**Background**

The roof beams of our converter station's valve hall gather dust. Today we clean them from a platform during shutdowns, which is slow and puts people at height. Our maintenance team wants a self-propelled cleaning robot that hangs under a beam, travels along it and dusts it. We will build it ourselves, two a year. It is a premium product: trust in its hold on the beam matters more than price.

**Goals**

- Dust while travelling at 180 mm/s.
- Reach surfaces 2.6 m from its base, with 0.5 kg of dust and wiping load at the tool.
- Pass obstacles that hang down to 600 mm below the top of the beam's flange and are up to 400 mm long along the beam.
- Turn off onto a beam that meets the first at right angles.
- Weigh 90 kg at most.

**Constraints**

- The beams are I-beams with flanges 300 mm wide, up to 588 mm deep. Nothing may be fixed to them.
- Equipment stands below: the travelling robot may hang no lower than 1.5 m under the top of the flange.
- Our lifting platform takes a length of 3.2 m.
- It carries its own 48 V supply; no cable may trail.
- If power fails at any moment, it must stay on the beam. People must be able to stop it from either end and from the floor.
- Where one part of the robot carries another that has left the beam, allow for 600 N.
- The hall is indoor, dry and dusty, and is switched off during cleaning.
- Our trade is a small machine shop. It can't lay up carbon fibre, and two robots a year pay for no moulds or dies.

**Design reasoning**

**What the beam asks**

The robot must always hold on while part of it lets go. I take a total of 104 kg, the sum of my parts, so eight wheels carry 104 × 9.81 / 8 = 128 N each, and four carry 255 N. The fold drives are sized for 300 N at a wheel.

**Holding on while letting go**

1. **Three modules with 2, 4 and 2 arms.** The wheels run on top of the flange, on both sides. With only two arms in the middle, a free end module would leave the centre of mass over that one pair, more than 400 N a wheel. Four middle arms, 554 mm apart along the beam, share it at about 250 N. If the middle lets go, the four end wheels carry the robot.

2. **Steel steering rods.** Each rod joins two upright pivots 580 mm apart, and each pivot turns ±90°. Under 600 N at its end, the 40 × 40 × 2 mm tube bends about 2.1 mm over its free 500 mm. Aluminium would bend three times as far. The pivot's two 6005 bearings lie 86 mm apart and see 600 × 0.75 / 0.086 = 5.2 kN, as a carried module's weight acts near its deck's middle, 0.75 m out.

**Getting 1.2 m of arm under an obstacle**

3. **A folding four-bar, not a telescope.** The flange top lies 1,197 mm above the deck. To clear a 600 mm obstacle, an arm must shorten by about 690 mm. A two-stage telescope of this length loses less than half, under 600 mm. The links (500 mm lower, 625 mm upper, 484 mm drive link) lower the wheel by 790 mm in 59° of crank.

4. **The fold actuator sits on the bracket.** At the knee, its 1.9 kg would add about 5 N m to the swing axis, which has 4 N m to spare. It gives 170 N m, and 280 N m at its peak; lifting 300 N on a lever of 0.56 m takes 168 N m, but about 180 N m in the first degree, where the lever is 0.6 m, so it starts on peak torque. The lever more than doubles toward full fold, so heavy lifting is done only near the top.

5. **The knee is bolted for travel.** Near the straight pose the crank has almost no hold along the beam: the first 5° move the wheel 134 mm. A spring-shot 6 mm bolt joins both links, so that root, eye and crank form a rigid triangle. A stop alone would hold the knee one way only.

**Not falling off sideways**

6. **Swing drive.** Each arm opens 60° outward. Stretched, it asks about 23 N m there. A 7 N m servo through a 19:76 gear pair gives 27 N m after losses. The gear keeps only 29 teeth, and a hardened pin stops it at 62°, still in mesh.

7. **A lock beside the brake.** A tyre's grip can push an arm outward with about 110 N, on a lever of 1.14 m: 125 N m. The brake holds 96 N m. So a bolt 110 mm from the axis ties the bracket to a trussed bar across the deck. It carries 1.14 kN, 40 MPa in shear. The springs keep both locks shot without power.

8. **Wheels.** They are 88 mm across and 40 mm wide, with treads 5 mm inside the flange's edge. Nylon pads face the edge across 5 mm and stop drift. Below each pad, an aluminium keeper reaches 39 mm under the flange. Without it, a side push of about 106 N on the base (104 × 9.81 × 0.125 / 1.2) would roll the robot off one row of wheels, and less would do it with a cleaning arm stretched out. The keeper lies 5 mm below a flange 35 mm thick, as its tip rises 2.5 mm when the arm opens. A wheel can lift by that gap, or by 20 mm on a 20 mm flange, and no further. A push of 200 N puts (240 − 128) / 0.275 / 4 = 102 N on each of four keepers, about 35 MPa in the foot. At 4 N m each wheel pulls 91 N, if its tyre grips; at 360°/s it runs 276 mm/s.

**Reaching with little weight**

9. **Two cleaning arms.** Uprights and forearms, 1,585 and 1,380 mm between their axes, are thin 40 mm aluminium tubes. Stretched flat with 0.5 kg, an arm asks 111 N m of a 120 N m shoulder. With the upright standing, a level forearm asks about 33 N m of a 48 N m elbow. The mop sleeve pulls off its core for washing.

10. **Materials.** Decks and bracket plates are phenolic laminate, light and easily routed. The links' plates are 2 mm aluminium: laminate is several times less stiff and would let the arms spread off the flange.

**Power, stops and leads**

11. All 34 actuators are bought with brake, encoder and CAN driver. A 48 V, 10 Ah pack feeds four fused boards through a 40 A fuse and a contactor. Two stop buttons and a radio stop lie in series with its coil. Trunks pass through eyes over the steering pivots, so that steering doesn't pull them. Each wheel's lead runs inside its drive tube.

**Making two a year**

- Decks, trays and bracket plates: routed, with windows where nothing bolts on. Gear cheeks: milled, with bearing seats and dowel holes in one set-up.
- Link plates: laser cut. Rails and arm tubes: sawn and drilled in jigs. Posts: only sawn.
- Hubs, pins, sleeves and axles: turned. Rod ends, clevises, levers, keepers and clamps: milled, with corners a cutter can reach.
- Gears: hobbed from C45, teeth induction hardened.
- Guards, struts, saddles and pads: sintered nylon, which needs no mould.
- Hoods: laser cut and bent.
- Bought: actuators, solenoids, bearings, pack, computer, cameras, sensors, tyres and mops.

**Assembly and service**

1. Fit risers, lock bars, steering actuators and electronics to the decks.
2. Pin the steering rods to their shafts; add shoulder beams, posts, trays and circlips.
3. Raise the base under the beam. Screw down each arm, then slide its gear case into the coupling, clamp it, and only then screw the case to the deck, so that the shaft aligns it.
4. Tie facing gear cases together, so that their moments don't bend the deck.
5. Add the cleaning arms, connect the leads, and test brakes and locks on a tether.

With its screws, circlip and rod pin out, a steering actuator lifts out from above with its shaft.

**Check against the brief**

| Target | Verdict |
|---|---|
| 180 mm/s | Met: 276 mm/s at the wheel drive's listed speed |
| 2.6 m reach with 0.5 kg | Reach met, with 2.97 m from shoulder to wrist. The load isn't shown yet: the shoulder has only 8% in hand on assumed actuator weights, and 0.6 kg more at the elbow uses that up. Weigh the chosen elbow and wrist units before release; heavier ones need a stronger shoulder. A fully stretched arm brings the centre of mass about 110 mm off the middle, near the treads at 125 mm, so the controller leans the other arm out against it |
| Obstacle 600 mm down | Met: a folded arm leaves 1,197 − 494 = 703 mm |
| Obstacle 400 mm long | Met on geometry: about 600 mm free between modules, if the middle lets go as one |
| Right-angled branch | To be tested: a free module shifts the centre of mass about 150 mm, past the treads at 125 mm, so the controller leans the opposite cleaning arm out against it |
| 90 kg | Missed: about 104 kg. I see no cheap way to save 14 kg, as all eight arms hold the robot and the second cleaning arm is its counterweight. Question to you, to be answered before release: may it weigh 115 kg or more, as catalogue actuators would make it? |
| 300 mm flange, 588 mm depth | Met: 609 mm from deck to the deepest beam's underside |
| Hangs within 1.5 m | Met: about 1.35 m, to the lowest trunk |
| 3.2 m length | Met: about 2.9 m, from the leads at one end to a mop's hood at the other |
| Own 48 V supply | Met |
| Nothing fixed to the beams | Met: wheels, pads and keepers only bear on the flange |
| Dusty hall | Not shown: the gear cases are guarded, but bearings and actuators are listed without seals, and the circuit boards lie open on the decks; order the former sealed and cover the boards |
| Stays on without power | Brakes and bolts are laid out for it; to be tested |
| Stops at both ends and from the floor | Met |
| 600 N on a carrying part | Met in rod and pivot shaft, at about 120 and 130 MPa, where steel and aluminium yield at 235 and about 500; decks and posts to be tested |
| Cost | Not costed |

**Weak spots**

- The actuators make up 31 kg, and I have assumed light ones. Catalogue units with the fold and shoulder ratings may weigh 3 and 2.5 kg or more, which would add 11 kg or more.
- A side load of 110 N on one arm puts 110 × 1.08 / 0.022 = 5.4 kN on each root bearing, above its 2.25 kN static rating, and may mark the races. The knee's bearings see 2.9 kN. This stays open: they must sit more than 53 mm apart at the root and 29 mm at the knee, instead of 22 mm, as the wheel's load adds to this, or be larger.
- The keepers suit flanges up to 35 mm thick, which I have assumed: measure yours before release, as a thicker one needs them set lower. A keeper turns with its upper link, and so rises when an arm folds with its wheel on the flange: it meets a 35 mm flange at about 1.8° of fold, when the base has risen about 18 mm, and a 20 mm flange at about 13°. So the controller stops the fold of an arm on the beam short of that. Whether 18 mm brings a sagging module's wheels back over a thick flange is to be tested. A web stiffener that reaches into the flange's outer 44 mm, 5 mm of drift included, stands in their way, and has to be passed as an obstacle.
- Between straight and 6° of fold an unlocked arm mustn't pull. So the controller lets a wheel pull only with its knee bolted, or folded 6° or more on a flange up to 28 mm thick, which the keeper then still clears, and takes the load off a bolt before drawing it.

design.py (build123d, millimetres) builds the pieces and their assembly, and ends with product, the parts list, where each made piece names the folder of its shop programs. Its other words: bodies: what moves as one, the first standing still; joins: how the copies of a body hold; joints: a tree, each at 0 in the pose drawn; stops: copies that meet at the end of a range; loops: pins that close a linkage; couples: gears, screws, belts and cables; cables: drawn only; order: each copy with the way it comes from, and how far; show: about six seconds of the product at work; yearly: how many are made in a year; spec: the ratings, loads, sizes and flows of such a product; drives: what moves each axis; tools: tool points with their payload. Part 1 of 4:

FILE: design.py
"""Beam-hanging cleaning robot: three modules, eight clasp arms, two steering rods and two cleaning arms."""

import math
from collections import defaultdict
from functools import cache

from build123d import *


# X runs along the beam, Y across it. A clasp arm is laid out in u (along the beam, toward the bracket's tip), w (outward) and z.

# ---- Fasteners and bearings
PITCH = {3: 0.5, 4: 0.7, 5: 0.8, 6: 1.0}  # metric coarse
CLEAR = {3: 3.4, 4: 4.5, 5: 5.5, 6: 6.6}  # clearance holes
CAP_HEAD = {3: (5.5, 3, 2.5), 4: (7, 4, 3), 5: (8.5, 5, 4), 6: (10, 6, 5)}  # ISO 4762: across, high, key
BUTTON_HEAD = {3: (5.7, 1.65, 2), 4: (7.6, 2.2, 2.5), 5: (9.5, 2.75, 3), 6: (10.5, 3.3, 4)}  # ISO 7380
SUNK_HEAD = {4: (8.96, 2.48, 2.5), 5: (11.2, 3.1, 3), 6: (13.44, 3.72, 4)}  # ISO 10642
NUT = {3: (5.5, 2.4), 4: (7, 3.2), 12: (18, 6)}  # ISO 4032, and ISO 4035 M12 x 1: across flats, high
LOCK_NUT = {3: (4, 5.2), 4: (5, 6.6)}  # ISO 10511: high, across the collar. Every thread without one is set with medium threadlocker
WASHER = {5: (5.3, 15, 1), 6: (6.4, 12, 1.6)}  # ISO 7093 and ISO 7089
KEY, KEY_L, KEY_SEAT, KEY_HUB = 5, 32, 3, 2.3  # DIN 6885 A, and the depth of its ways in shaft and hub
BEARING = {6000: (10, 26, 8), 6902: (15, 28, 7), 6805: (25, 37, 7), 6005: (25, 47, 12)}  # bore, outside, width
CIRCLIP_GROOVE, CIRCLIP_SLOT, CIRCLIP_T, CIRCLIP_EDGE = 23.9, 1.3, 1.2, 2.5  # DIN 471, 25 x 1.2, and the shaft beyond its groove
LEAD = 0.5  # lead-in chamfer
EDGE_BREAK = 0.3  # milled on the open cut edges of pieces that are too long for the tumbler
SLIP = 0.04  # play of a pilot in its bore, and of a bearing that is bonded in
FIT = 0.01  # a bearing's journal is so much over size, k5, and its seat so much under, M7; a hub that slides over it is reamed three times as much over
PRESS = 0.02  # a dowel's hole is reamed so much under size, or so much over where it slides
FLOAT = 0.5  # a bonded bearing's seat is so much too deep, so that its shaft alone places it
ROUTED = 0.2  # taken off a pilot in a routed deck or tray
BOND = 0.2  # taken off a spigot that is bonded into a tube

# ---- Base modules
TRAY_Z, PLATE_T, END_TRAY_T, BASE_W, BASE_R = 94, 5, 4, 560, 35
POST, POST_WALL, POST_H = 50, 1.2, 85
POST_BOLT = 21.5  # from a post's middle to the bolts in its corners, which locate it
EDGE_POST_Y, INNER_POST_Y, INNER_POST_X = 245, 90, 313  # the inner posts stiffen the steering pivots
MIDDLE_L, MIDDLE_POST_X = 860, 321
TAB_W, TAB_Y = 266, 335  # the tabs that carry the shoulders
END_L, END_X, END_POST_X = 445, 1122, (1018, 1220)
ARM_SLOT = (140, 58)  # the slot under each bracket
MIDDLE_WINDOW, MIDDLE_WINDOW_AT = (220, 90), (160, 72)
KEY_WAY = 12  # holes in the trays for a key to reach the screws of gear cases, pack and units
END_WINDOW, END_WINDOW_AT = (240, 115), (1180, 82)
DECK_WINDOW, DECK_WINDOW_AT = (150, 44), (1160, 122)
BOARD_WINDOW, BOARD_WINDOW_PITCH = (60, 52), 60  # under an end module's board, to save weight
TRAY_TOP = TRAY_Z + PLATE_T
DECK_UNDER = TRAY_TOP + POST_H
DECK_Z = DECK_UNDER + PLATE_T
MID_Z = TRAY_TOP + POST_H / 2

# ---- Bought servos: outside, length, pilot, bolt circle, bolts, their thread; the same for the output flange
LARGE_FACE = dict(pilot=70, circle=84, bolts=8, clock=0, thread=4, out=50, recess=20, out_circle=40, out_bolts=6, out_clock=30, out_thread=5, pins=(0, 120, 180, 240))
SMALL_FACE = dict(pilot=36, circle=50, bolts=4, clock=45, thread=3, out=26, recess=8, out_circle=16, out_bolts=3, out_clock=0, out_thread=4)
FOLD_SERVO = dict(LARGE_FACE, d=98, length=30, motor=56, boss=44, through=True)  # its gear housing fills the bracket, its motor stands out inboard
ARM_SERVO = dict(LARGE_FACE, d=98, length=46, boss=60, socket=21)
STEER_SERVO = dict(ARM_SERVO, through=True)
WHEEL_SERVO = dict(SMALL_FACE, d=64, length=64, boss=0)
WRIST_SERVO = dict(SMALL_FACE, d=57, length=55, boss=0)
SWING_SERVO = dict(d=45, length=60, boss=38, pilot=26, circle=35, bolts=4, clock=0, thread=3, out=10)
PILOT_H, OUTPUT_H, RECESS_H, SERVO_THREAD, SERVO_BOSS_H = 1.5, 3, 2, 12, 8
OUTPUT_PIN, OUTPUT_PIN_H = 5, 6  # a large output's four hardened pins carry its torque, 180 MPa of shear at 280 N m, and fit one way only
PIN_SEAT = 5.07  # reamed: the pins' distances and their seats' may differ by 0.05, and all four still go in beside the pilot
SOCKET, SOCKET_WALL, SOCKET_H, SERVO_PLUG_H, ELBOW_CLOCK = (8, 14), 1.5, 6, 12, 135

# ---- Swing axis
MIDDLE_ARM_X, END_ARM_X, ARM_Y = 277, 1190, 200  # root pivots
SWING_H = 58  # swing axis over the deck
SWING_DROP = 58  # swing axis under the root pivot
SWING_RANGE = (-3, 60)  # inward, it takes up the arms' spread or a narrower flange
SHAFT_D, SHAFT_COLLAR, SHAFT_FROM, SHAFT_TO = 15, 16, -68, 256
SHAFT_HOLLOW = (12, 120)  # its far end carries no torque
CLAMP_MID, CLAMP_SPREAD, CLAMP_L, CLAMP_SPINE, CLAMP_LUG = 95.5, 59, 65, 21, 9
CLAMP_PITCH, CLAMP_ROW = 27.5, 22.5
BLOCK_SPREAD, BLOCK_T, BLOCK_R, BLOCK_FOOT, BLOCK_BOLT = 134, 22, 19, 10, 29
BLOCK_WINDOW, BLOCK_WINDOW_DROP = (18, 26), 27  # saves weight
RISER_L, RISER_W, RISER_H, RISER_BOLT = 76, 40, 16, 12
RISER_WALL, RISER_RIB = 2.5, 11  # pocketed from below, either side of its threads
SPACER_BORE = SHAFT_D + 0.25
SHOULDER_D = 19  # bears on a 6902's inner ring only
COUPLING_D, COUPLING_L, COUPLING_GROOVE = 32, 32, (1.1, 0.6)
COUPLING_SLIT, COUPLING_SCREWS, COUPLING_SEAT = 1.5, (11.5, 16), (9, 6)  # it clamps both shafts, over one key
MODULE, PINION_TEETH, GEAR_TEETH, SHIFT, BACKLASH = 1, 19, 76, 0.5, 0.05
GEAR_W, PINION_W, PINION_HUB, PINION_KEY = 14, 15, 15, (3, 18, 1.2, 1.4)  # DIN 6885: width, length, height over the shaft, depth in the hub
GEAR_HOLES, GEAR_RECESS = (32, 16, 44), (23, 67, 10)  # degrees off the middle, diameter, circle; inside, outside, depth
SECTOR_TEETH, SECTOR_FILLET, GEAR_HOLLOW = 29, 5.5, (11, 25)  # the gear keeps only the teeth that its range uses
CASE_U, CASE_GAP, CHEEK_T = -103, 20, 8  # CASE_U: the middle of the gear case
CASE_L, CASE_MID, CASE_TOP, CASE_BOLT, CASE_BOLT_UP = 120, 16, 42, 51, 32
FOOT_H, FOOT_BOLT, FOOT_DOWEL, FOOT_DOWELS, FOOT_WINDOW = 14, 34, 4, 85, (56, 8)
CASE_CHAMFER = 24  # off the case's outer top corner, over which the folded lower link swings
GUARD_WALL, GUSSET, GUSSET_TOP = 2.5, 32, CASE_TOP - CASE_CHAMFER
SWING_OVERRUN, STOP_PIN, STOP_PIN_R = 2, (6, 35), 35  # so far past its range the sector's rim meets a pin across the case, with its teeth still in mesh
TIE = (10, 4)  # joins the tops of two facing gear cases, so that the arms' moments cancel in it and don't bend the deck
GEAR_CENTRES = MODULE * (PINION_TEETH + GEAR_TEETH) / 2
SECTOR_HALF = 180 * SECTOR_TEETH / GEAR_TEETH
STOP_PIN_AT = tuple(Vector(STOP_PIN_R, -STOP_PIN[0] / 2).rotate(Axis.Z, -SECTOR_HALF - SWING_RANGE[1] - SWING_OVERRUN))[:2]
STOP_PIN_HOLE = STOP_PIN[0] + BOND
CLAMP_U = (CLAMP_MID - CLAMP_SPREAD, CLAMP_MID + CLAMP_SPREAD)
BLOCK_U = (CLAMP_MID - BLOCK_SPREAD, CLAMP_MID + BLOCK_SPREAD)
SPACER_L = BLOCK_SPREAD - CLAMP_SPREAD - CLAMP_L / 2 - BEARING[6902][2] / 2
ROOT_Z = DECK_Z + SWING_H + SWING_DROP

# ---- Bracket and fold drive
FORK_T, FORK_GAP = 4, 30  # the bracket's plates, and the room between them
FORK_W = FORK_GAP / 2 + FORK_T  # to the outer faces of bracket and upper link
TIP_U, TIP_Z, TIP_R = 166, 175, 49  # the fold axis
BRACKET_HEEL, BRACKET_BOTTOM, BRACKET_SILL, BRACKET_JAMB = -23, -92, -14, 163
DIAGONAL_OUT, DIAGONAL_IN = 29, -17  # the diagonal's edges, from the line root pivot to tip
BRACKET_SLOT = (134, 15)
STRUT_U, STRUT_Z, STRUT_BOLTS, STRUT_RUNG, STRUT_WALL = 192, 51.5, (18, 45), 14, 2.5
FOLD_RANGE = 59

# ---- Four-bar linkage
LOWER_L, EYE_Z, UPPER_L, DRIVE_L = 500, 128, 625, 484
LOWER_LEAN = 0.7  # degrees: the knee stands just short of straight
LINK_T = 2
LOWER = dict(w=50, gap=23, rail=19, first=96, rows=8, rail_from=44, rail_to=460, half=13, web=4, node=84, step=25, nodes=15, start=62, end=452)
UPPER = dict(w=74, gap=2 * (FORK_W - LINK_T), rail=31, first=181, rows=10, rail_from=170, rail_to=594, half=22, web=5, node=226, step=45, nodes=8, start=178, end=574)
ROW_PITCH, RAIL_W, RAIL_WALL, WINDOW_R = 45, 10, 1, 2
KNEE_SLOT, KNEE_SLOT_Z = (64, 36), 66
LINK_HUB_D, LINK_SPIGOT, LINK_HUB_BORE, LOWER_HUB_W = 36, 33, 25, 14.5  # the lower hubs fill the bracket, with 22 mm between their bearings
SLEEVE_FLANGE, SEAT_RELIEF = (24.5, 2), 0.2  # a pivot's screw clamps pin, inner rings, sleeve and cap; the second outer ring stops short of its shoulder
CAP_D, CAP_T, PIN_END, PIN_PLAY, PIN_THREAD, PIN_RECESS = 37, 3, 17, 0.5, 18, (12, 8)
DRIVE_TUBE, DRIVE_WALL, DRIVE_W = 30, 1.5, 49  # DRIVE_W: the tube's middle, outward of the arm's plane
CRANK_R, CRANK_FROM, TUBE_FROM, SHELF_OUT = 28, 22, 35, 69
CRANK_T, EYE_T, EYE_PIN_END = 10, 7, 24  # the crank's plate and shelf carry the fold torque
SPIGOT_L, SPIGOT_POCKET, DRIVE_SCREWS, HUB_HOLE = 40, (29, 11), (12, 28), 12
CABLE_BORE = 18  # passes the lead's board plug
EYE_HOLES = (4, 4.5, 32)  # count, diameter, circle
SENSOR_ROW, SENSOR_D, SENSOR_L, SENSOR_OUT, SENSOR_FOOT, SENSOR_BOSS = 5, 12, 45, 8, 5, (22, 12)
SENSOR_BACK = SENSOR_L - FORK_W - SENSOR_BOSS[1] - SENSOR_OUT
PLUG, PLUG_AT = (20, 36, 12), (-24, 518.5)
PAD_ROWS, PAD_H, PAD_FACE, PAD_ROOT, PAD_WALL, PAD_RAMP = (8, 9), 26, 24, 50, 4, 16  # slides 5 mm from the flange's edge, and stops sideways drift
KEEPER_ROW, KEEPER_FOOT, KEEPER_WINDOW, KEEPER_W = 7, (20, 24), (34, 32), 24  # KEEPER_FOOT: below and above its bolts
KEEPER_GAP, KEEPER_BEND, KEEPER_REACH, KEEPER_T, KEEPER_FILLET = 5, 28, 70, 6, 5.5  # the gap lets its tip rise 2.5 mm as the arm opens

# The four-bar as it stands, in (u, z): knee and eye, and the angles of the links from the u axis
KNEE = Vector(0, LOWER_L).rotate(Axis.Z, LOWER_LEAN)
TIP = Vector(TIP_U, TIP_Z)
SPAN = TIP - KNEE
UPPER_ANGLE = math.degrees(math.atan2(SPAN.Y, SPAN.X) + math.acos((EYE_Z**2 + SPAN.length**2 - DRIVE_L**2) / (2 * EYE_Z * SPAN.length)))
EYE, AXLE = (KNEE + Vector(length, 0).rotate(Axis.Z, UPPER_ANGLE) for length in (EYE_Z, UPPER_L))
DRIVE_ANGLE = math.degrees(math.atan2(EYE.Y - TIP_Z, EYE.X - TIP_U))
KNEE_BEND = 90 + LOWER_LEAN - UPPER_ANGLE

# ---- Locks of swing and knee. A spring shoots a hardened bolt; its solenoid can draw it only when the drive has taken the load off it
SOLENOID, SOLENOID_NOSE, SOLENOID_PITCH, PLUNGER = (13, 27), (10, 5), 1, (9, 2, 10)  # diameter, length; the plunger's diameter, from, to
BOLT_D, BOLT_STROKE = 6, 6
LOCK_BOSS, LOCK_BOSS_L, LOCK_THREAD, LOCK_GAP = 14, 22, 6.5, 1.5  # the boss that guides a bolt, and the gap that the bolt crosses
LOCK_R, LOCK_SLOT, LOCK_PLAY = 110, (12, 7), 0.1  # the swing's bolt, inward of the axis, lies at the top of its slot: the arm can close further, but not open
LEVER_FOOT, LEVER_LEG, LEVER_FILLET, LEVER_CROTCH = (7, 10), (5, 9), 5.5, 7.5  # foot and leg: thick, wide
BAR_T, BAR_H, BAR_CHORD, BAR_WEB, BAR_FILLET = 6, 68, 6, 3.5, 3.5  # the lock bar keeps a locked arm's moment out of the deck
BAR_SCREWS, BAR_THREAD, BAR_EYE = (50, 156), 6, 18  # BAR_EYE: the solid gusset round a slot
BLOCK_LEDGE, BLOCK_REBATE = 16, 4  # a bearing block's ledge, so far under the axis, holds the lock bar's end down
KNEE_BOLT_X, STRIKE_TOP, STRIKE_T, STRIKE_HOLE, STRIKE_TENON = -29, 55, 8, 6.3, (8, 8)  # from the knee; the knee lock lies between the upper link's plates
KNEE_TENON, KNEE_SNOUT, KNEE_NOSE, KNEE_HOLLOWS = (6, 19), 22, (4, 6, 5.5), (8, 15, 23)  # the nose's thickness, reach and blend; diameter, depth, spread
TENON_H, TENON_R, TENON_LEAD, HORN_RIM, HORN_FOOT = 1.8, 1, 0.3, 3, (6, 28)
BAR_U = BLOCK_U[0] + BLOCK_T / 2 - BLOCK_REBATE + BAR_T / 2
LEVER_FACE = BAR_U + BAR_T / 2 + LOCK_GAP
STRIKE_AT = (KNEE_BOLT_X, STRIKE_TOP - STRIKE_T / 2)
KNEE_STOP_TOP = STRIKE_TOP + LOCK_GAP + LOCK_BOSS_L
KNEE_STOP_AT = (KNEE_BOLT_X, KNEE_STOP_TOP - KNEE_TENON[1] / 2)

# ---- Wheel: heights from the upper link's inner face
WHEEL_D, RIM_D, WHEEL_W, WHEEL_FROM, RIM_WALL, RIM_WEB = 88, 76, 40, 36, 2.5, 4
WHEEL_HOLE, WHEEL_FACE = 67, -3  # the carrier's hole in both plates, and the servo's mounting face
RIM_BORE, RIM_HOLES = 8, (5, 15, 50)
CARRIER_D, CARRIER_FLANGE, CARRIER_NOSE, CARRIER_L, CARRIER_BORE, CARRIER_CUP, AXLE_D = 71, 2, 42, 33, 33, 64.4, 28
AXLE_FROM = WHEEL_FACE + OUTPUT_H
AXLE_TO = WHEEL_FROM + WHEEL_W - 8

# ---- Steering
MIDDLE_PIVOT_X, END_PIVOT_X, STEER_RANGE = 370, 950, 90
ROD, ROD_WALL, ROD_END_R, ROD_NECK, ROD_SPIGOT, ROD_SCREWS, ROD_HOLLOW, ROD_PIN = 40, 2, 25, 40, 60, (15, 45), (25, 70), 8
HOUSING_D, HOUSING_FLANGE, HOUSING_BOSS, HOUSING_H, HOUSING_PILOT, HOUSING_CIRCLE = 82, 8, 56, 15, 46, 69
RING_H, RING_SPIGOT, RING_POCKET, RING_LIP, RING_SCALLOP, RING_THREAD = 30, 4, 19, 38, (32, 53), 11
HUB_FLANGE, HUB_NECK, HUB_BORE, STEER_SPACER_BORE, ROD_PIN_L = 8, 30, 16, 25.3, 45
GUIDE_T, GUIDE_WALL, GUIDE_SPAN, GUIDE_EYE, GUIDE_UP, STEER_CLOCK = 12, 4, 66, 20, 34, 45  # the eye that holds the trunks over each pivot
ROD_L = END_PIVOT_X - MIDDLE_PIVOT_X

# ---- Cleaning arms
SHOULDER_Y, UPRIGHT_L, FOREARM_L, FOREARM_DIP = 510, 1585, 1380, 13
SHOULDER_RANGE = (-5, 90)  # laid out flat, the arms pass under an obstacle
ARM_TUBE, UPRIGHT_WALL, FOREARM_WALL = 40, 1.2, 1
TUBE_BACK = 20  # a tube's middle lies so far behind its servo's mounting face
MOUNT_T, BEAM_R, BEAM_L, BEAM_SCREWS, BEAM_THREAD, BEAM_WINDOW = 12, 52, 270, (190, 222, 255), 15, (190, 40)
CLEVIS_R, CLEVIS_T, CLEVIS_SHELF, SHOULDER_REACH, ELBOW_REACH = 32, 8, 12, 54, 74
CRADLE_FROM, CRADLE_TO, CRADLE_W, CRADLE_R = 22, 64, 108, 28
CROSS_BOLTS, CROSS_THREAD = ((10, 7), (28, -7)), 7.5  # from a tube's end, and off its middle; tapped in both walls of its spigot
WRIST_R, WRIST_NECK = 34, 45
WRIST_HOLES = (4, 10, 52, 35)  # count, diameter, circle, depth; they save weight at the arm's tip
MOP_FLANGE, MOP_SPIGOT, HOOD_CIRCLE, CORE_SCREW, CORE_THREAD = (44, 50), 75, 40, 64, 9  # heights from the wrist servo's face
CORE_D, CORE_WALL, CORE_FROM, CORE_TO = 28, 1.5, 56, 505
MOP_FROM, MOP_RING, MOP_TUFTS, MOP_STRETCH = 69, 20, 16, 0.5
MOP_ROWS = ((0, 70, 34), (20, 74, 36), (60, 56, 18), (120, 44, 6), (240, 38, 2), (280, 31, 0), (440, 31, 0))  # along it, radius, droop
HOOD_T, HOOD_FROM, HOOD_BACK, HOOD_FRONT, HOOD_TOP, HOOD_SLOPE, HOOD_CORNER = 1.2, 47, 25, 61, 50, 58, 6
HOOD_CHEEK, HOOD_TOE, HOOD_CHIN, HOOD_THREAD, HOOD_HOLE = 6, 70, (-4, 45), 7, 3.8
HOOD_SCREWS = ((75, 15), (15, 56))  # from the bend, along the roof and along the skirt
HOOD_TO, HOOD_SKIRT = {"near": 350, "far": 470}, {"near": 76, "far": 140}
HEAD_TILT = {"near": 0, "far": 90}  # the far hood is parked on its back; it wipes with its wrist at -20 to -60 degrees, where skirt and roof clear the flange

# ---- Electrics
PACK, PACK_AT, PACK_HOLES = (200, 110, 80), (-80, 0), (160, 70)
COMPUTER, COMPUTER_AT, COMPUTER_HOLES = (110, 100, 40), (115, 72), (80, 70)
CONVERTER, CONVERTER_AT, CONVERTER_HOLES = (74, 44, 28), (-20, 110), (50, 0)
CONTACTOR, CONTACTOR_AT, CONTACTOR_HOLES = (64, 44, 48), (-140, -108), (44, 0)
FUSE, FUSE_AT, FUSE_HOLES = (64, 36, 24), (-60, -100), (40, 0)
FUSE_BLOCK, FUSE_BLOCK_AT, FUSE_BLOCK_HOLES = (90, 54, 32), (-140, 100), (60, 0)
ATTITUDE, ATTITUDE_AT, ATTITUDE_HOLES = (44, 36, 16), (8, -106), (30, 0)
RECEIVER, RECEIVER_AT, RECEIVER_HOLES = (50, 36, 22), (-215, -105), (30, 0)
STOP_AT, STOP_HOLE, STOP_WAY, STOP_WAY_D = (1315, 100), 22.3, (1255, 100), 12  # at both ends of the robot, clear of the arms
GROMMET = (16, 13.4, 8, 2)  # flange, lip, bore, their thickness
CLIPS = {"Cable clip": (13, 11), "Trunk clip": (19, 13)}  # adhesive base, and the loop of its tie
CLIP_T, UPPER_CLIP, UPRIGHT_CLIPS, FOREARM_CLIPS = 2.5, (-30, 383.5), (220, 620, 1020, 1400), (200, 690, 1180)
SHOULDER_LOOP = 70  # how far the elbow's and the wrist's lead loop out behind a shoulder's plug; the arm laid flat draws most of it in
BOARD_T, STANDOFF_H = 1.6, 10
POWER_BOARD, POWER_HOLES, POWER_X, END_POWER_X = (84, 140), (72, 128), 238, 1150
PORTS = {"swing": (30, 40), "wheel": (30, 20), "steering": (30, 0), "fold": (-30, 40), "shoulder": (-30, 20), "elbow": (-30, 0), "wrist": (-30, -20), "supply": (0, -58), "can": (-18, 60)}
PAIRED_PORTS = ("swing", "wheel", "fold")  # one on each side of the board, for that side's arm
CONTROL_BOARD, CONTROL_HOLES, CONTROL_AT = (120, 80), (110, 70), (110, -72)
CAMERA, CAMERA_X, CAMERA_TILT, CAMERA_SCREWS = (90, 25, 25), 1285, 30, 45
CAMERA_FOOT, CAMERA_WALL, CAMERA_BOLTS = (44, 64, 4), (4, 40), 40

BEAM_Z = ROOT_Z + AXLE.Y - WHEEL_D / 2
STAND_FROM, STAND_TO, STAND_W, STAND_FRAME, STAND_WEB = -1850, 2150, 300, 35, (4, 272)
STAND_LEGS, STAND_LEG, STAND_RUNG_Z, STAND_FOOT = (-1610, 1950), 40, 420, (100, 5)

UP = (Align.CENTER, Align.CENTER, Align.MIN)
DOWN = (Align.CENTER, Align.CENTER, Align.MAX)


def sin(degrees):
    return math.sin(math.radians(degrees))


def cos(degrees):
    return math.cos(math.radians(degrees))


def circle_of(count, diameter, start=0):
    return [(diameter / 2 * cos(start + 360 * k / count), diameter / 2 * sin(start + 360 * k / count)) for k in range(count)]


def grid_of(size, at=(0, 0)):
    return sorted({(at[0] + i * size[0] / 2, at[1] + j * size[1] / 2) for i in (-1, 1) for j in (-1, 1)})


def case_bolts(servo):
    return circle_of(servo["bolts"], servo["circle"], servo["clock"])


def output_bolts(servo):
    return circle_of(servo["out_bolts"], servo["out_circle"], servo["out_clock"])


def output_pins(servo):
    return [spot for angle in servo.get("pins", ()) for spot in circle_of(1, servo["out_circle"], angle)]


def bearing_seat(size):
    return BEARING[size][1] - FIT, BEARING[size][2]


def link_bolts(link):
    return [(side * link["rail"], link["first"] + k * ROW_PITCH) for k in range(link["rows"]) for side in (-1, 1)]


CLAMP_HOLES = [(k * CLAMP_PITCH, side * CLAMP_ROW) for k in (-1, 0, 1) for side in (-1, 1)]
STRUT_HOLES = [(side * STRUT_BOLTS[0] / 2, (k - 1.5) * STRUT_BOLTS[1]) for k in range(4) for side in (-1, 1)]
BRACKET_BOLTS = [(u + x, y - SWING_DROP) for u in CLAMP_U for x, y in CLAMP_HOLES] + [(STRUT_U + x, STRUT_Z + y) for x, y in STRUT_HOLES]
BRACKET_BOLTS += [(TIP_U + x, TIP_Z + y) for x, y in case_bolts(FOLD_SERVO)]
LEVER_BOLTS = [(u, y) for u, y in BRACKET_BOLTS if u <= CLAMP_U[0]]  # they end in the lock lever's feet
HEEL_BOLT = (-LOWER["rail"], LOWER["first"] - ROW_PITCH)  # the bracket covers its twin
LOWER_BOLTS, UPPER_BOLTS = [HEEL_BOLT, *link_bolts(LOWER)], link_bolts(UPPER)
SENSOR_Y, PAD_Y = UPPER["first"] + SENSOR_ROW * ROW_PITCH, [UPPER["first"] + row * ROW_PITCH for row in PAD_ROWS]
KEEPER_Y = UPPER["first"] + KEEPER_ROW * ROW_PITCH
ROOF_BOLT = CASE_BOLT - CASE_MID  # a gear case's upper bolts lie either side of the swing axis
CASE_BOLTS = grid_of((2 * ROOF_BOLT, 0), (0, CASE_BOLT_UP)) + grid_of((2 * CASE_BOLT, 0), (CASE_MID, FOOT_H / 2 - SWING_H))
TIE_BOLT = (-ROOF_BOLT, CASE_BOLT_UP)
CASE_DOWELS = grid_of((FOOT_DOWELS, 0), (CASE_MID, FOOT_H / 2 - SWING_H))
SHAFT_KEYS = (SHAFT_FROM, CLAMP_U[0])
UNITS = {"Battery pack": (PACK_AT, PACK_HOLES), "Computer": (COMPUTER_AT, COMPUTER_HOLES), "Converter": (CONVERTER_AT, CONVERTER_HOLES),
         "Contactor": (CONTACTOR_AT, CONTACTOR_HOLES), "Main fuse": (FUSE_AT, FUSE_HOLES), "Attitude sensor": (ATTITUDE_AT, ATTITUDE_HOLES),
         "Fuse block": (FUSE_BLOCK_AT, FUSE_BLOCK_HOLES), "Stop receiver": (RECEIVER_AT, RECEIVER_HOLES)}
UNIT_SCREWS = [spot for at, holes in UNITS.values() for spot in grid_of(holes, at)]


def posts(edge_xs, inner_x):
    """Each post of one module end, and the corners that hold its bolts."""
    b = POST_BOLT
    edge = [((x, s * EDGE_POST_Y), [(-b, s * b), (b, s * b), (b if x < END_PIVOT_X else -b, -s * b)]) for x in edge_xs for s in (-1, 1)]
    return edge + [((inner_x, s * INNER_POST_Y), [(-b, s * b), (b, -s * b)]) for s in (-1, 1)]


MIDDLE_POSTS = posts([MIDDLE_POST_X], INNER_POST_X)
END_POSTS = posts(END_POST_X, END_POST_X[0])


def post_bolts(group):
    return [(x + i, y + j) for (x, y), corners in group for i, j in corners]


def both_ends(spots):
    return [(side * x, y) for side in (-1, 1) for x, y in spots]


def under_arms(arm_x, spots):
    return [(arm_x - u, side * (ARM_Y + w)) for side in (-1, 1) for u, w in spots]


def riser_screws(arm_x):
    return under_arms(arm_x, [(u, side * RISER_BOLT) for u in BLOCK_U for side in (-1, 1)])


def case_screws(arm_x):
    """A gear case is slid on last; its shaft aligns it, and its screws go through wide holes."""
    return under_arms(arm_x, grid_of((0, 2 * FOOT_BOLT), (CASE_U, CASE_MID)))


def bar_screws(arm_x):
    return [(arm_x - BAR_U, side * y) for side in (-1, 1) for y in BAR_SCREWS]


BEAM_HOLES = [(TUBE_BACK + MOUNT_T / 2, side * (SHOULDER_Y - x)) for side in (-1, 1) for x in BEAM_SCREWS]


# ---- Features that many pieces share

def sink(d, depth):
    """A flat-bottomed hole, down from the current locations."""
    Cylinder(d / 2, depth, align=DOWN, mode=Mode.SUBTRACT)


def tapped(d, depth):
    """A blind tapped hole, drilled three pitches deeper."""
    sink(d, depth)
    sink(d - PITCH[d], depth + 3 * PITCH[d])


def countersunk(d, depth):
    head, high, _ = SUNK_HEAD[d]
    sink(CLEAR[d], depth)
    Cone(d / 2, head / 2, high, align=DOWN, mode=Mode.SUBTRACT)


def through(spots, d, plane=Plane.XY, reach=200):
    """Holes right through, square to the plane."""
    with Locations(*[plane.location * Pos(*spot) for spot in spots]):
        Cylinder(d / 2, 2 * reach, mode=Mode.SUBTRACT)


def pin_seats(face):
    """Blind reamed holes for a large output's pins, up from the level of its face."""
    with Locations(*[Plane((x, y, face), z_dir=(0, 0, -1)) for x, y in output_pins(LARGE_FACE)]):
        sink(PIN_SEAT, OUTPUT_PIN_H + 0.5)
        sink(OUTPUT_PIN - 0.1, OUTPUT_PIN_H + 1)


def key_seats(*middles):
    """Keyways on the +X side of a swing shaft that lies along Z."""
    with BuildSketch(Plane.YZ.offset(SHAFT_D / 2 - KEY_SEAT), mode=Mode.PRIVATE) as ways:
        with Locations(*[(0, z) for z in middles]):
            SlotOverall(KEY_L, KEY, rotation=90)
    return extrude(ways.sketch, KEY, mode=Mode.SUBTRACT)


def solenoid_seat():
    """Thread for a lock's solenoid and reamed guide for its bolt, down from the current locations."""
    sink(SOLENOID_NOSE[0], LOCK_THREAD)  # tapped M10 x 1
    sink(SOLENOID_NOSE[0] - SOLENOID_PITCH, LOCK_THREAD + 3 * SOLENOID_PITCH)
    sink(BOLT_D, LOCK_BOSS_L)


def tenons(size, at, link):
    """A tenon with a lead-in for each plate of a link."""
    with BuildPart(mode=Mode.PRIVATE) as pair:
        with BuildSketch():
            with Locations(at):
                RectangleRounded(*size, TENON_R)
        extrude(amount=link["gap"] / 2 + TENON_H, both=True)
        chamfer(pair.edges().filter_by(Plane.XY), TENON_LEAD)
    return pair.part


def mortise(size, at):
    with BuildSketch(mode=Mode.PRIVATE) as cut:
        with Locations(at):
            RectangleRounded(size[0] + BOND, size[1] + BOND, TENON_R + BOND / 2)
    return cut.sketch


def steps(*rounds):
    """Half the section of a turned piece, from its rounds (diameter, from, to)."""
    with BuildSketch(Plane.XZ, mode=Mode.PRIVATE) as section:
        for d, low, high in rounds:
            with Locations((0, low)):
                Rectangle(d / 2, high - low, align=(Align.MIN, Align.MIN))
    return section.sketch


def rims(part, *wanted):
    """The circular edges about Z with these (diameter, height)."""
    rings = [e for e in part.edges().filter_by(GeomType.CIRCLE) if math.hypot(e.arc_center.X, e.arc_center.Y) < 1e-3]
    return [e for e in rings if any(abs(2 * e.radius - d) < 1e-3 and abs(e.arc_center.Z - z) < 1e-3 for d, z in wanted)]


def corners(sketch, *spots):
    return [min(sketch.vertices(), key=lambda v: math.hypot(v.X - x, v.Y - y)) for x, y in spots]


def spigot(size, start, length, height, hollow=False):
    """A square spigot along +X, with a lead-in, for a tube with that bore."""
    with BuildPart(mode=Mode.PRIVATE) as plug:
        with BuildSketch(Plane.YZ.offset(start)):
            with Locations((0, height)):
                RectangleRounded(size - BOND, size - BOND, 2)
        extrude(amount=length)
        chamfer(plug.faces().sort_by(Axis.X)[-1].edges(), 1)
        if hollow:
            with BuildSketch(Plane.YZ.offset(start)):
                with Locations((0, height)):
                    RectangleRounded(SPIGOT_POCKET[0], *SPIGOT_POCKET)
            extrude(amount=length, mode=Mode.SUBTRACT)
    return plug.part


def tube(w, h, wall, low, high):
    """A length of rectangular tube along Z."""
    with BuildPart(mode=Mode.PRIVATE) as length:
        with BuildSketch(Plane.XY.offset(low)):
            RectangleRounded(w, h, wall)
            Rectangle(w - 2 * wall, h - 2 * wall, mode=Mode.SUBTRACT)
        extrude(amount=high - low)
    return length.part


def gear_outline(teeth, shift):
    """Involute teeth of 20 degrees, the first one on +X."""
    pitch_r = MODULE * teeth / 2
    base, tip, root = pitch_r * cos(20), pitch_r + (1 + shift) * MODULE, pitch_r - (1.25 - shift) * MODULE
    thickness = (math.pi / 2 + 2 * shift * sin(20) / cos(20)) * MODULE - BACKLASH

    def half(r):
        involute = lambda a: math.tan(a) - a
        return math.degrees(thickness / 2 / pitch_r + involute(math.radians(20)) - involute(math.acos(min(base / r, 1))))

    spot = lambda r, a: (r * cos(a), r * sin(a))
    radii = (root, (root + tip) / 2, tip) if root > base else (root, base, base + 0.4 * (tip - base), tip)
    edges, step = [], 360 / teeth
    for a in (k * step for k in range(teeth)):
        for side in (-1, 1):
            flank = [spot(r, a + side * half(r)) for r in radii]
            edges += [Edge.make_three_point_arc(*flank[-3:])] + [Edge.make_line(*flank[:2])] * (len(flank) - 3)
        edges.append(Edge.make_three_point_arc(spot(tip, a - half(tip)), spot(tip, a), spot(tip, a + half(tip))))
        edges.append(Edge.make_three_point_arc(spot(root, a + half(root)), spot(root, a + step / 2), spot(root, a + step - half(root))))
    face = Face(Wire(edges))
    return face if face.normal_at().Z > 0 else -face



def base_outline(middle):
    """Outline of a deck or tray, with the slots under its brackets."""
    with BuildSketch(mode=Mode.PRIVATE) as plate:
        with Locations((0 if middle else END_X, 0)):
            RectangleRounded(MIDDLE_L if middle else END_L, BASE_W, BASE_R)
        if middle:
            RectangleRounded(TAB_W, 2 * TAB_Y, 20)
            fillet(corners(plate, *grid_of((TAB_W, BASE_W))), 30)
        with Locations(*(grid_of((2 * (MIDDLE_ARM_X - CLAMP_MID), 2 * ARM_Y)) if middle else grid_of((0, 2 * ARM_Y), (END_ARM_X - CLAMP_MID, 0)))):
            SlotOverall(*ARM_SLOT, mode=Mode.SUBTRACT)
    return plate.sketch


def windows(size, spots):
    with BuildSketch(mode=Mode.PRIVATE) as cut:
        with Locations(*spots):
            RectangleRounded(*size, 0.4 * size[1])
    return cut.sketch


def pivot_holes(xs, pilot, circle, d):
    through([(x, 0) for x in xs], pilot)
    through([(x + i, j) for x in xs for i, j in circle], CLEAR[d])


def make_middle_tray():
    with BuildPart() as tray:
        extrude(base_outline(True), PLATE_T)
        extrude(windows(MIDDLE_WINDOW, grid_of([2 * v for v in MIDDLE_WINDOW_AT])), PLATE_T, mode=Mode.SUBTRACT)
        pivot_holes((-MIDDLE_PIVOT_X, MIDDLE_PIVOT_X), HOUSING_PILOT, circle_of(4, HOUSING_CIRCLE, 45), 5)
        through(both_ends(post_bolts(MIDDLE_POSTS)), CLEAR[4])
        through(BEAM_HOLES, CLEAR[6])
        through([(x, y) for x, y in UNIT_SCREWS if abs(x) < MIDDLE_WINDOW_AT[0] - MIDDLE_WINDOW[0] / 2], KEY_WAY)  # the others lie over the windows
        through(both_ends(case_screws(MIDDLE_ARM_X)), KEY_WAY)
    return tray.part


def make_middle_deck():
    with BuildPart() as deck:
        extrude(base_outline(True), PLATE_T)
        pivot_holes((-MIDDLE_PIVOT_X, MIDDLE_PIVOT_X), ARM_SERVO["pilot"], case_bolts(ARM_SERVO), 4)
        through(both_ends(post_bolts(MIDDLE_POSTS)) + UNIT_SCREWS, CLEAR[4])
        through(both_ends(riser_screws(MIDDLE_ARM_X)), CLEAR[5])
        through(BEAM_HOLES + both_ends(case_screws(MIDDLE_ARM_X)), CLEAR[6])
        through(both_ends(grid_of(POWER_HOLES, (POWER_X, 0))) + grid_of(CONTROL_HOLES, CONTROL_AT) + both_ends(bar_screws(MIDDLE_ARM_X)), CLEAR[3])
    return deck.part


def make_end_tray():
    with BuildPart() as tray:
        extrude(base_outline(False), END_TRAY_T)
        extrude(windows(END_WINDOW, grid_of((0, 2 * END_WINDOW_AT[1]), (END_WINDOW_AT[0], 0))), END_TRAY_T, mode=Mode.SUBTRACT)
        pivot_holes((END_PIVOT_X,), HOUSING_PILOT, circle_of(4, HOUSING_CIRCLE, 45), 5)
        through(post_bolts(END_POSTS), CLEAR[4])
        through(case_screws(END_ARM_X), KEY_WAY)
    return tray.part


def make_end_deck():
    with BuildPart() as deck:
        extrude(base_outline(False), PLATE_T)
        extrude(windows(DECK_WINDOW, grid_of((0, 2 * DECK_WINDOW_AT[1]), (DECK_WINDOW_AT[0], 0))), PLATE_T, mode=Mode.SUBTRACT)
        extrude(windows(BOARD_WINDOW, grid_of((0, BOARD_WINDOW_PITCH), (END_POWER_X, 0))), PLATE_T, mode=Mode.SUBTRACT)
        pivot_holes((END_PIVOT_X,), ARM_SERVO["pilot"], case_bolts(ARM_SERVO), 4)
        through(post_bolts(END_POSTS) + grid_of((0, CAMERA_BOLTS), (CAMERA_X - CAMERA_FOOT[0] / 4, 0)), CLEAR[4])
        through(riser_screws(END_ARM_X), CLEAR[5])
        through(case_screws(END_ARM_X), CLEAR[6])
        through(grid_of(POWER_HOLES, (END_POWER_X, 0)) + bar_screws(END_ARM_X), CLEAR[3])
        through([STOP_AT], STOP_HOLE)
        through([STOP_WAY], STOP_WAY_D)
    return deck.part


def make_deck_post():
    with BuildPart() as post:
        add(tube(POST, POST, POST_WALL, 0, POST_H))
    return post.part


# ---- Swing axis

def make_riser():
    with BuildPart() as riser:
        with BuildSketch():
            RectangleRounded(RISER_L, RISER_W, 3)
        extrude(amount=RISER_H)
        pocket = (RISER_W - RISER_RIB) / 2 - RISER_WALL
        with BuildSketch():
            with GridLocations(0, RISER_RIB + pocket, 1, 2):
                RectangleRounded(RISER_L - 2 * RISER_WALL, pocket, 5.5)
        extrude(amount=RISER_H - RISER_WALL, mode=Mode.SUBTRACT)
        through([(side * x, 0) for x in (RISER_BOLT, BLOCK_BOLT) for side in (-1, 1)], 5)  # tapped M5
    return riser.part


def make_bearing_block():
    """The bore lies along Z and opens toward +Z, the foot lies at -X."""
    seat, width = bearing_seat(6902)
    height = SWING_H - RISER_H
    with BuildPart() as block:
        with BuildSketch() as profile:
            with Locations((-height, 0)):
                Rectangle(BLOCK_FOOT, RISER_L, align=(Align.MIN, Align.CENTER))
                Rectangle(height, 2 * BLOCK_R, align=(Align.MIN, Align.CENTER))
            Circle(BLOCK_R)
            fillet(corners(profile, *grid_of((0, 2 * BLOCK_R), (BLOCK_FOOT - height, 0))), 5.5)
            with Locations((-BLOCK_WINDOW_DROP, 0)):
                RectangleRounded(*BLOCK_WINDOW, 5.5, mode=Mode.SUBTRACT)
        extrude(amount=BLOCK_T / 2, both=True)
        with Locations((0, 0, BLOCK_T / 2)):
            sink(seat, (BLOCK_T + width) / 2)
            sink(LINK_HUB_BORE, BLOCK_T)
        chamfer(rims(block, (seat, BLOCK_T / 2)), LEAD)
        with Locations((-BLOCK_LEDGE, 0, BLOCK_T / 2)):
            Box(height, RISER_L, BLOCK_REBATE, align=(Align.MAX, Align.CENTER, Align.MAX), mode=Mode.SUBTRACT)
        through(grid_of((2 * BLOCK_BOLT, 0)), CLEAR[5], Plane.YZ)
    return block.part


def make_swing_shaft():
    """Clamp and saddle stop against its collar."""
    journal = SHAFT_D + FIT
    with BuildPart() as shaft:
        revolve(steps((journal, SHAFT_FROM, SHAFT_TO), (SHAFT_COLLAR, CLAMP_U[0] + CLAMP_L / 2, CLAMP_U[1] - CLAMP_L / 2)), Axis.Z)
        chamfer(rims(shaft, (journal, SHAFT_FROM), (journal, SHAFT_TO)), LEAD)
        with Locations((0, 0, SHAFT_TO)):
            sink(*SHAFT_HOLLOW)
        key_seats(*SHAFT_KEYS)
    return shaft.part


def shaft_hub(bore):
    """Bolted between the bracket's plates, round the swing shaft."""
    with BuildPart(mode=Mode.PRIVATE) as hub:
        with BuildSketch():
            RectangleRounded(CLAMP_L, 2 * CLAMP_ROW + CLAMP_LUG, 4)
            with Locations(*grid_of((CLAMP_PITCH, CLAMP_SPINE + 40))):  # notches between the lugs save weight
                RectangleRounded(CLAMP_PITCH - CLAMP_LUG, 40, 5.5, mode=Mode.SUBTRACT)
        extrude(amount=FORK_GAP / 2, both=True)
        through([(0, 0)], bore, Plane.YZ)
    return hub.part


def make_swing_clamp():
    """Under the root pivot; its key takes the drive's whole moment, with 100 MPa on its flank at the peak."""
    with BuildPart() as clamp:
        add(shaft_hub(SHAFT_D + 3 * FIT))
        Box(CLAMP_L, KEY, SHAFT_D / 2 + KEY_HUB, align=UP, mode=Mode.SUBTRACT)
        through(CLAMP_HOLES, CLEAR[4])
    return clamp.part


def make_swing_saddle():
    """At the bracket's far end, where it only carries weight."""
    with BuildPart() as saddle:
        add(shaft_hub(SHAFT_D + 3 * FIT))
        through(CLAMP_HOLES, CLEAR[4] + 0.3)
    return saddle.part


def make_swing_spacer():
    with BuildPart() as spacer:
        revolve(steps((SHOULDER_D, 0, SPACER_L)), Axis.Z)
        through([(0, 0)], SPACER_BORE)
        chamfer(spacer.edges().filter_by(GeomType.CIRCLE), 0.3)
    return spacer.part


def make_coupling():
    (off, pitch), (seat, seat_at), (groove, deep) = COUPLING_SCREWS, COUPLING_SEAT, COUPLING_GROOVE
    with BuildPart() as coupling:
        revolve(steps((COUPLING_D, -COUPLING_L / 2, COUPLING_L / 2)), Axis.Z)
        through([(0, 0)], SHAFT_D + 3 * FIT)
        chamfer(coupling.edges().filter_by(GeomType.CIRCLE), LEAD)
        with BuildSketch(Plane.XZ):
            with Locations((COUPLING_D / 2, 0)):
                Rectangle(2 * deep, groove)
        revolve(axis=Axis.Z, mode=Mode.SUBTRACT)
        Box(SHAFT_D / 2 + KEY_HUB, KEY, COUPLING_L, align=(Align.MIN, Align.CENTER, Align.CENTER), mode=Mode.SUBTRACT)
        Box(COUPLING_D, COUPLING_SLIT, COUPLING_L, align=(Align.MAX, Align.CENTER, Align.CENTER), mode=Mode.SUBTRACT)
        with Locations(*[Plane((-off, COUPLING_D / 2, side * pitch / 2), z_dir=(0, 1, 0)) for side in (-1, 1)]):
            sink(seat, COUPLING_D / 2 - seat_at)
            sink(CLEAR[5], COUPLING_D / 2)
            sink(5, COUPLING_D)  # tapped M5
    return coupling.part


def gear_sector():
    """What is left of the gear's blank: its hub, and a sector that ends in a tooth gap on either side."""
    half, reach = SECTOR_HALF, MODULE * GEAR_TEETH
    with BuildSketch(mode=Mode.PRIVATE) as sector:
        Polygon((0, 0), (reach * cos(half), -reach * sin(half)), (reach, 0), (reach * cos(half), reach * sin(half)), align=None)
        Circle(GEAR_RECESS[0] / 2)
        fillet(corners(sector, *grid_of((0, GEAR_RECESS[0]))), SECTOR_FILLET)
    return sector.sketch

def make_swing_gear():
    """Gear sector and stub shaft in one; z counts from the middle of the gear case."""
    back, end = -CASE_GAP / 2 - CHEEK_T, SHAFT_FROM - CASE_U - 0.5
    with BuildPart() as gear:
        revolve(steps((SHAFT_D + FIT, back, end), (SHOULDER_D, -CASE_GAP / 2, CASE_GAP / 2)), Axis.Z)
        chamfer(rims(gear, (SHAFT_D + FIT, back), (SHAFT_D + FIT, end)), LEAD)
        with BuildSketch():
            add(gear_outline(GEAR_TEETH, -SHIFT))
            add(gear_sector(), mode=Mode.INTERSECT)
        extrude(amount=GEAR_W / 2, both=True)
        fillet(rims(gear, *grid_of((0, GEAR_W), (SHOULDER_D, 0))), 1)
        with BuildSketch(Plane.XY.offset(-GEAR_W / 2)):
            Circle(GEAR_RECESS[1] / 2)
            Circle(GEAR_RECESS[0] / 2, mode=Mode.SUBTRACT)
        extrude(amount=GEAR_RECESS[2], mode=Mode.SUBTRACT)
        through([spot for side in (-1, 1) for spot in circle_of(1, GEAR_HOLES[2], side * GEAR_HOLES[0])], GEAR_HOLES[1])
        with Locations(Plane((0, 0, back), z_dir=(0, 0, -1))):
            sink(*GEAR_HOLLOW)
        key_seats(SHAFT_FROM - CASE_U)
    return gear.part


def make_swing_pinion():
    """Keyed on the servo's shaft, between its collar and a bearing in the front cheek."""
    bore, ends = SWING_SERVO["out"], (-CASE_GAP / 2, CASE_GAP / 2)
    with BuildPart() as pinion:
        extrude(gear_outline(PINION_TEETH, SHIFT), PINION_W / 2, both=True)
        revolve(steps((PINION_HUB, *ends)), Axis.Z)
        through([(0, 0)], bore)
        chamfer(rims(pinion, *[(bore, z) for z in ends]), 0.3)
        Box(bore / 2 + PINION_KEY[3], PINION_KEY[0], CASE_GAP, align=(Align.MIN, Align.CENTER, Align.CENTER), mode=Mode.SUBTRACT)
    return pinion.part


def case_outline():
    with BuildSketch(mode=Mode.PRIVATE) as outline:
        with Locations((CASE_MID, -SWING_H)):
            Rectangle(CASE_L, SWING_H + CASE_TOP, align=(Align.CENTER, Align.MIN))
        chamfer(corners(outline, (CASE_MID + CASE_L / 2, CASE_TOP)), CASE_CHAMFER)
        fillet(outline.vertices().group_by(Axis.Y)[-1], 4)
    return outline.sketch


def make_gear_cheek():
    with BuildPart() as cheek:
        extrude(case_outline(), CHEEK_T / 2, both=True)
        through([(0, 0)], BEARING[6902][1] + SLIP)  # bonded: laminate would creep out of a press fit
        through([(GEAR_CENTRES, 0)], BEARING[6000][1] + SLIP)  # the servo's pilot in one cheek, its outboard bearing in the other
        through([(GEAR_CENTRES + x, y) for x, y in case_bolts(SWING_SERVO)], CLEAR[3])
        through(CASE_BOLTS, CLEAR[4])
        through(CASE_DOWELS, FOOT_DOWEL + PRESS)
        through([STOP_PIN_AT], STOP_PIN_HOLE)  # the stop pin is bonded into both cheeks with epoxy, once the dowels have aligned them
    return cheek.part


def make_gear_foot():
    """Its two dowels hold the cheeks' bores in line."""
    with BuildPart() as foot:
        with BuildSketch():
            Rectangle(CASE_L - 2 * GUARD_WALL - 1, FOOT_H)
            SlotOverall(*FOOT_WINDOW, mode=Mode.SUBTRACT)
        extrude(amount=CASE_GAP / 2, both=True)
        through(grid_of((2 * CASE_BOLT, 0)), CLEAR[4])
        through(grid_of((FOOT_DOWELS, 0)), FOOT_DOWEL - PRESS)
        through(grid_of((2 * FOOT_BOLT, 0)), 5, Plane.XZ)  # tapped M5
    return foot.part


def make_case_tie():
    span = 2 * (ARM_Y + TIE_BOLT[0])
    with BuildPart() as tie:
        Box(span + 12, *TIE)
        through(grid_of((span, 0)), 5)
    return tie.part


def make_gear_guard():
    """Roof and ends of the gear case, with the gussets that brace it on the deck. X is up, Y outward, Z toward the motor."""
    with BuildSketch() as room:
        with Locations((-SWING_H, 0)):
            Rectangle(SWING_H + CASE_TOP - GUARD_WALL, CASE_L - 2 * GUARD_WALL, align=(Align.MIN, Align.CENTER))
        chamfer(corners(room, (CASE_TOP, CASE_L / 2)), CASE_CHAMFER - (2 - math.sqrt(2)) * GUARD_WALL)
    with BuildPart() as guard:
        with BuildSketch() as wall:
            with Locations((-SWING_H, 0)):
                Rectangle(SWING_H + CASE_TOP, CASE_L, align=(Align.MIN, Align.CENTER))
            chamfer(corners(wall, (CASE_TOP, CASE_L / 2)), CASE_CHAMFER)
            fillet(wall.vertices().group_by(Axis.X)[-1], 4)
            add(room.sketch, mode=Mode.SUBTRACT)
            with Locations(*grid_of((0, 2 * ROOF_BOLT + 2), (CASE_BOLT_UP + 2, -CASE_MID))):
                RectangleRounded(15, 13, 3)
        extrude(amount=CASE_GAP / 2, both=True)
        through(grid_of((0, 2 * ROOF_BOLT), (CASE_BOLT_UP, -CASE_MID)), CLEAR[4] + 0.3)
        face, top = CASE_GAP / 2 + CHEEK_T, GUSSET_TOP
        for side in (-1, 1):
            with BuildSketch(Plane.XZ.offset(side * (CASE_L / 2 - 1))):
                with Locations((-SWING_H, 0)):
                    Rectangle(SWING_H + top, CASE_GAP, align=(Align.MIN, Align.CENTER))
            extrude(amount=side * 1.3)
            with BuildSketch(Plane.XZ.offset(side * (CASE_L / 2 + 0.3))):
                Polygon((-SWING_H, -face), (top, -face), (top, face), (8 - SWING_H, face + GUSSET), (-SWING_H, face + GUSSET), align=None)
            extrude(amount=side * GUARD_WALL)
    return guard.part


def make_mirrored_gear_guard():
    """For the arms of the other hand."""
    other = make_gear_guard()
    with BuildPart() as guard:
        mirror(other, Plane.XZ)
    return guard.part


def make_lock_lever():
    """Z runs along the swing axis, X inward. Its legs stand on the swing clamp's bolts and aim at the lock's slot, so that they only pull and push."""
    (foot, foot_w), (leg_t, leg_w) = LEVER_FOOT, LEVER_LEG
    start, aim = Vector(FORK_W, CLAMP_U[0] - CLAMP_PITCH / 2), Vector(LOCK_R, BAR_U)
    ankle, neck = FORK_W + foot, LOCK_R - LOCK_BOSS / 2
    slope = (aim.Y - start.Y) / (aim.X - start.X)
    edge = lambda x, side: (x, start.Y + slope * (x - start.X) + side * leg_t / 2 * math.hypot(1, slope))
    with BuildSketch() as legs:
        out, rise = CLAMP_ROW + foot_w / 2, CLAMP_ROW + foot_w / 2 - LOCK_BOSS / 2
        crotch = (ankle + (LOCK_R - ankle) * (out - leg_w) / rise, 0)
        half = [(LOCK_R, LOCK_BOSS / 2), (ankle, out), (FORK_W, out), (FORK_W, out - foot_w), (ankle, out - foot_w)]
        Polygon(*half, crotch, *[(x, -y) for x, y in half[::-1]], align=None)
        fillet(corners(legs, crotch), LEVER_CROTCH)
        with Locations((LOCK_R, 0)):
            Circle(LOCK_BOSS / 2)
    with BuildPart() as lever:
        with BuildSketch(Plane.XZ) as plan:
            with Locations(start):
                Rectangle(foot, CLAMP_PITCH + foot_w, align=(Align.MIN, Align.CENTER))
            with Locations((neck, LEVER_FACE)):
                Rectangle(2 * LOCK_BOSS, LOCK_BOSS_L, align=Align.MIN)
            Polygon(edge(ankle, -1), edge(neck, -1), edge(neck, 1), edge(ankle, 1), align=None)
            fillet(corners(plan, edge(ankle, -1), edge(ankle, 1), edge(neck, 1)), LEVER_FILLET)
        extrude(amount=out, both=True)
        extrude(Plane.XY.offset(LEVER_FACE) * legs.sketch, LOCK_R, mode=Mode.INTERSECT)
        with Locations((LOCK_R, 0, LEVER_FACE + LOCK_BOSS_L)):
            solenoid_seat()
        through([(y + SWING_DROP, u) for u, y in LEVER_BOLTS], 4, Plane.YZ.offset(FORK_W), reach=foot + LEVER_FILLET)  # tapped M4
    return lever.part


def make_lock_bar():
    """A truss across the deck, from bearing block to bearing block, with a slot for each arm's bolt. Y is up."""
    ledge, heel, bolt = SWING_H - BLOCK_LEDGE - LOCK_PLAY, ARM_Y - RISER_L / 2 - LOCK_GAP, ARM_Y - LOCK_R
    notch, neck, shoulder = (heel, RISER_H + LOCK_GAP), (ARM_Y - BLOCK_R - BAR_FILLET, ledge), bolt + BAR_CHORD
    slot = (bolt, SWING_H + BOLT_D / 2 + LOCK_PLAY - LOCK_SLOT[0] / 2)
    low = BAR_CHORD - BAR_WEB / 2
    inner, outer = ((x, low) for x in (BAR_SCREWS[0], 2 * bolt - BAR_SCREWS[0]))
    crown, top, brow = ((x, BAR_H - low) for x in (0, bolt, shoulder))
    window = lambda *nodes: offset(Polygon(*nodes, align=None, mode=Mode.PRIVATE), -BAR_WEB / 2, mode=Mode.PRIVATE)
    with BuildSketch() as cuts:
        add(window(inner, outer, top))
        with Locations(top):
            Rectangle(2 * BAR_EYE, 2 * BAR_EYE, mode=Mode.SUBTRACT)
        add([window((-inner[0], low), inner, crown), window(inner, top, crown), window(outer, (neck[0], ledge - low), brow)])
        fillet(cuts.vertices(), BAR_FILLET)
    with BuildPart() as bar:
        with BuildSketch() as outline:
            Polygon((0, 0), (heel, 0), notch, (ARM_Y, notch[1]), (ARM_Y, ledge), neck, (shoulder, BAR_H), (0, BAR_H), align=None)
            fillet(corners(outline, notch, neck), BAR_FILLET)
            add(cuts.sketch, mode=Mode.SUBTRACT)
            with Locations(slot):
                SlotOverall(*LOCK_SLOT, rotation=90, mode=Mode.SUBTRACT)
            mirror(about=Plane.YZ)
        extrude(amount=BAR_T / 2, both=True)
        with Locations(*[Plane((side * x, 0, 0), z_dir=(0, -1, 0)) for side in (-1, 1) for x in BAR_SCREWS]):
            tapped(3, BAR_THREAD)
    return bar.part


# ---- Bracket and fold drive

def make_bracket_plate():
    slope = math.atan2(TIP_Z, TIP_U)
    height = lambda u, off: u * math.tan(slope) + off / math.cos(slope)
    along = lambda z, off: (z - off / math.cos(slope)) / math.tan(slope)
    back, heel = TIP_U + TIP_R, (BRACKET_HEEL, height(BRACKET_HEEL, DIAGONAL_OUT))
    on_tip = lambda off: (TIP_U - math.sqrt(TIP_R**2 - off**2) * math.cos(slope) - off * math.sin(slope), TIP_Z - math.sqrt(TIP_R**2 - off**2) * math.sin(slope) + off * math.cos(slope))
    with BuildSketch() as window:
        Polygon((along(BRACKET_SILL, DIAGONAL_IN), BRACKET_SILL), (BRACKET_JAMB, BRACKET_SILL), (BRACKET_JAMB, height(BRACKET_JAMB, DIAGONAL_IN)), align=None)
        with Locations((TIP_U, TIP_Z)):
            Circle(TIP_R, mode=Mode.SUBTRACT)
        fillet(corners(window, (0, BRACKET_SILL)), 12)
        fillet(corners(window, (BRACKET_JAMB, BRACKET_SILL), on_tip(DIAGONAL_IN), (BRACKET_JAMB, TIP_Z - TIP_R)), 5)
    with BuildPart() as plate:
        with BuildSketch() as outline:
            Polygon((BRACKET_HEEL, BRACKET_BOTTOM), (back, BRACKET_BOTTOM), (back, TIP_Z), (along(TIP_Z, DIAGONAL_OUT), TIP_Z), heel, align=None)
            with Locations((TIP_U, TIP_Z)):
                Circle(TIP_R)
            fillet(corners(outline, heel), 30)
            fillet(corners(outline, (BRACKET_HEEL, BRACKET_BOTTOM), (back, BRACKET_BOTTOM), on_tip(DIAGONAL_OUT)), 8)
            add(window.sketch, mode=Mode.SUBTRACT)
            with Locations((CLAMP_MID, -SWING_DROP)):
                SlotOverall(*BRACKET_SLOT, mode=Mode.SUBTRACT)
        extrude(amount=FORK_T / 2, both=True)
        through([(0, 0)], SHOULDER_D)
        through([(TIP_U, TIP_Z)], FOLD_SERVO["pilot"])
        through(BRACKET_BOLTS, CLEAR[4])
    return plate.part


def make_bracket_strut():
    """Closes the bracket's back; its bolts clamp solid rungs"""
    pitch = STRUT_BOLTS[1]
    with BuildPart() as strut:
        with BuildSketch():
            RectangleRounded(FORK_GAP, 3 * pitch + STRUT_RUNG, 2)
            with GridLocations(0, pitch, 1, 3):
                RectangleRounded(FORK_GAP - 2 * STRUT_WALL, pitch - STRUT_RUNG, 3, mode=Mode.SUBTRACT)
        extrude(amount=FORK_GAP / 2, both=True)
        through(STRUT_HOLES, CLEAR[4] + 0.3)
    return strut.part


def tube_lever(thick):
    """The L-shaped fitting at each end of the drive tube. Z is w, the tube leaves along +X."""
    with BuildPart(mode=Mode.PRIVATE) as lever:
        with BuildSketch(Plane.XY.offset(CRANK_FROM)):
            Circle(CRANK_R)
            Rectangle(TUBE_FROM, 2 * CRANK_R, align=(Align.MIN, Align.CENTER))
        extrude(amount=thick)
        with BuildSketch(Plane.YZ.offset(TUBE_FROM - thick)) as shelf:
            with Locations((0, CRANK_FROM)):
                Rectangle(2 * CRANK_R, SHELF_OUT - CRANK_FROM, align=(Align.CENTER, Align.MIN))
            fillet(shelf.vertices().group_by(Axis.Y)[-1], 16)
        extrude(amount=thick)
        add(spigot(DRIVE_TUBE - 2 * DRIVE_WALL, TUBE_FROM, SPIGOT_L, DRIVE_W))
        through([(0, DRIVE_W)], CABLE_BORE, Plane.YZ)  # the wheel's lead runs inside the tube, and bends over a chamfered mouth
        chamfer(lever.edges(Select.LAST).filter_by(GeomType.CIRCLE).sort_by(Axis.X)[0], 1)
        with Locations(*[(TUBE_FROM + x, 0, DRIVE_W) for x in DRIVE_SCREWS]):
            sink(4, DRIVE_TUBE / 2)  # tapped M4
    return lever.part


def make_drive_crank():
    face, top = FORK_GAP / 2 + OUTPUT_H, CRANK_FROM + CRANK_T
    with BuildPart() as crank:
        add(tube_lever(CRANK_T))
        revolve(steps((FOLD_SERVO["out"], face, CRANK_FROM), (FOLD_SERVO["recess"] - SLIP, face + 0.2 - RECESS_H, face)), Axis.Z)
        through([(0, 0)], HUB_HOLE)
        pin_seats(face)
        with Locations(*[(x, y, top) for x, y in output_bolts(FOLD_SERVO)]):
            countersunk(5, top)
    return crank.part


def make_drive_eye():
    with BuildPart() as eye:
        add(tube_lever(EYE_T))
        revolve(steps((SHOULDER_D, FORK_W, CRANK_FROM)), Axis.Z)
        revolve(steps((SHAFT_D + FIT, FORK_W, EYE_PIN_END + PIN_PLAY)), Axis.Z, mode=Mode.SUBTRACT)
        chamfer(rims(eye, (SHAFT_D + FIT, FORK_W)), 0.3)
        with Locations((0, 0, CRANK_FROM + EYE_T)):
            countersunk(6, EYE_T)
        through(circle_of(EYE_HOLES[0], EYE_HOLES[2], 45), EYE_HOLES[1])
    return eye.part


DRIVE_HOLES = [at for x in DRIVE_SCREWS for at in (TUBE_FROM + x, DRIVE_L - TUBE_FROM - x)]
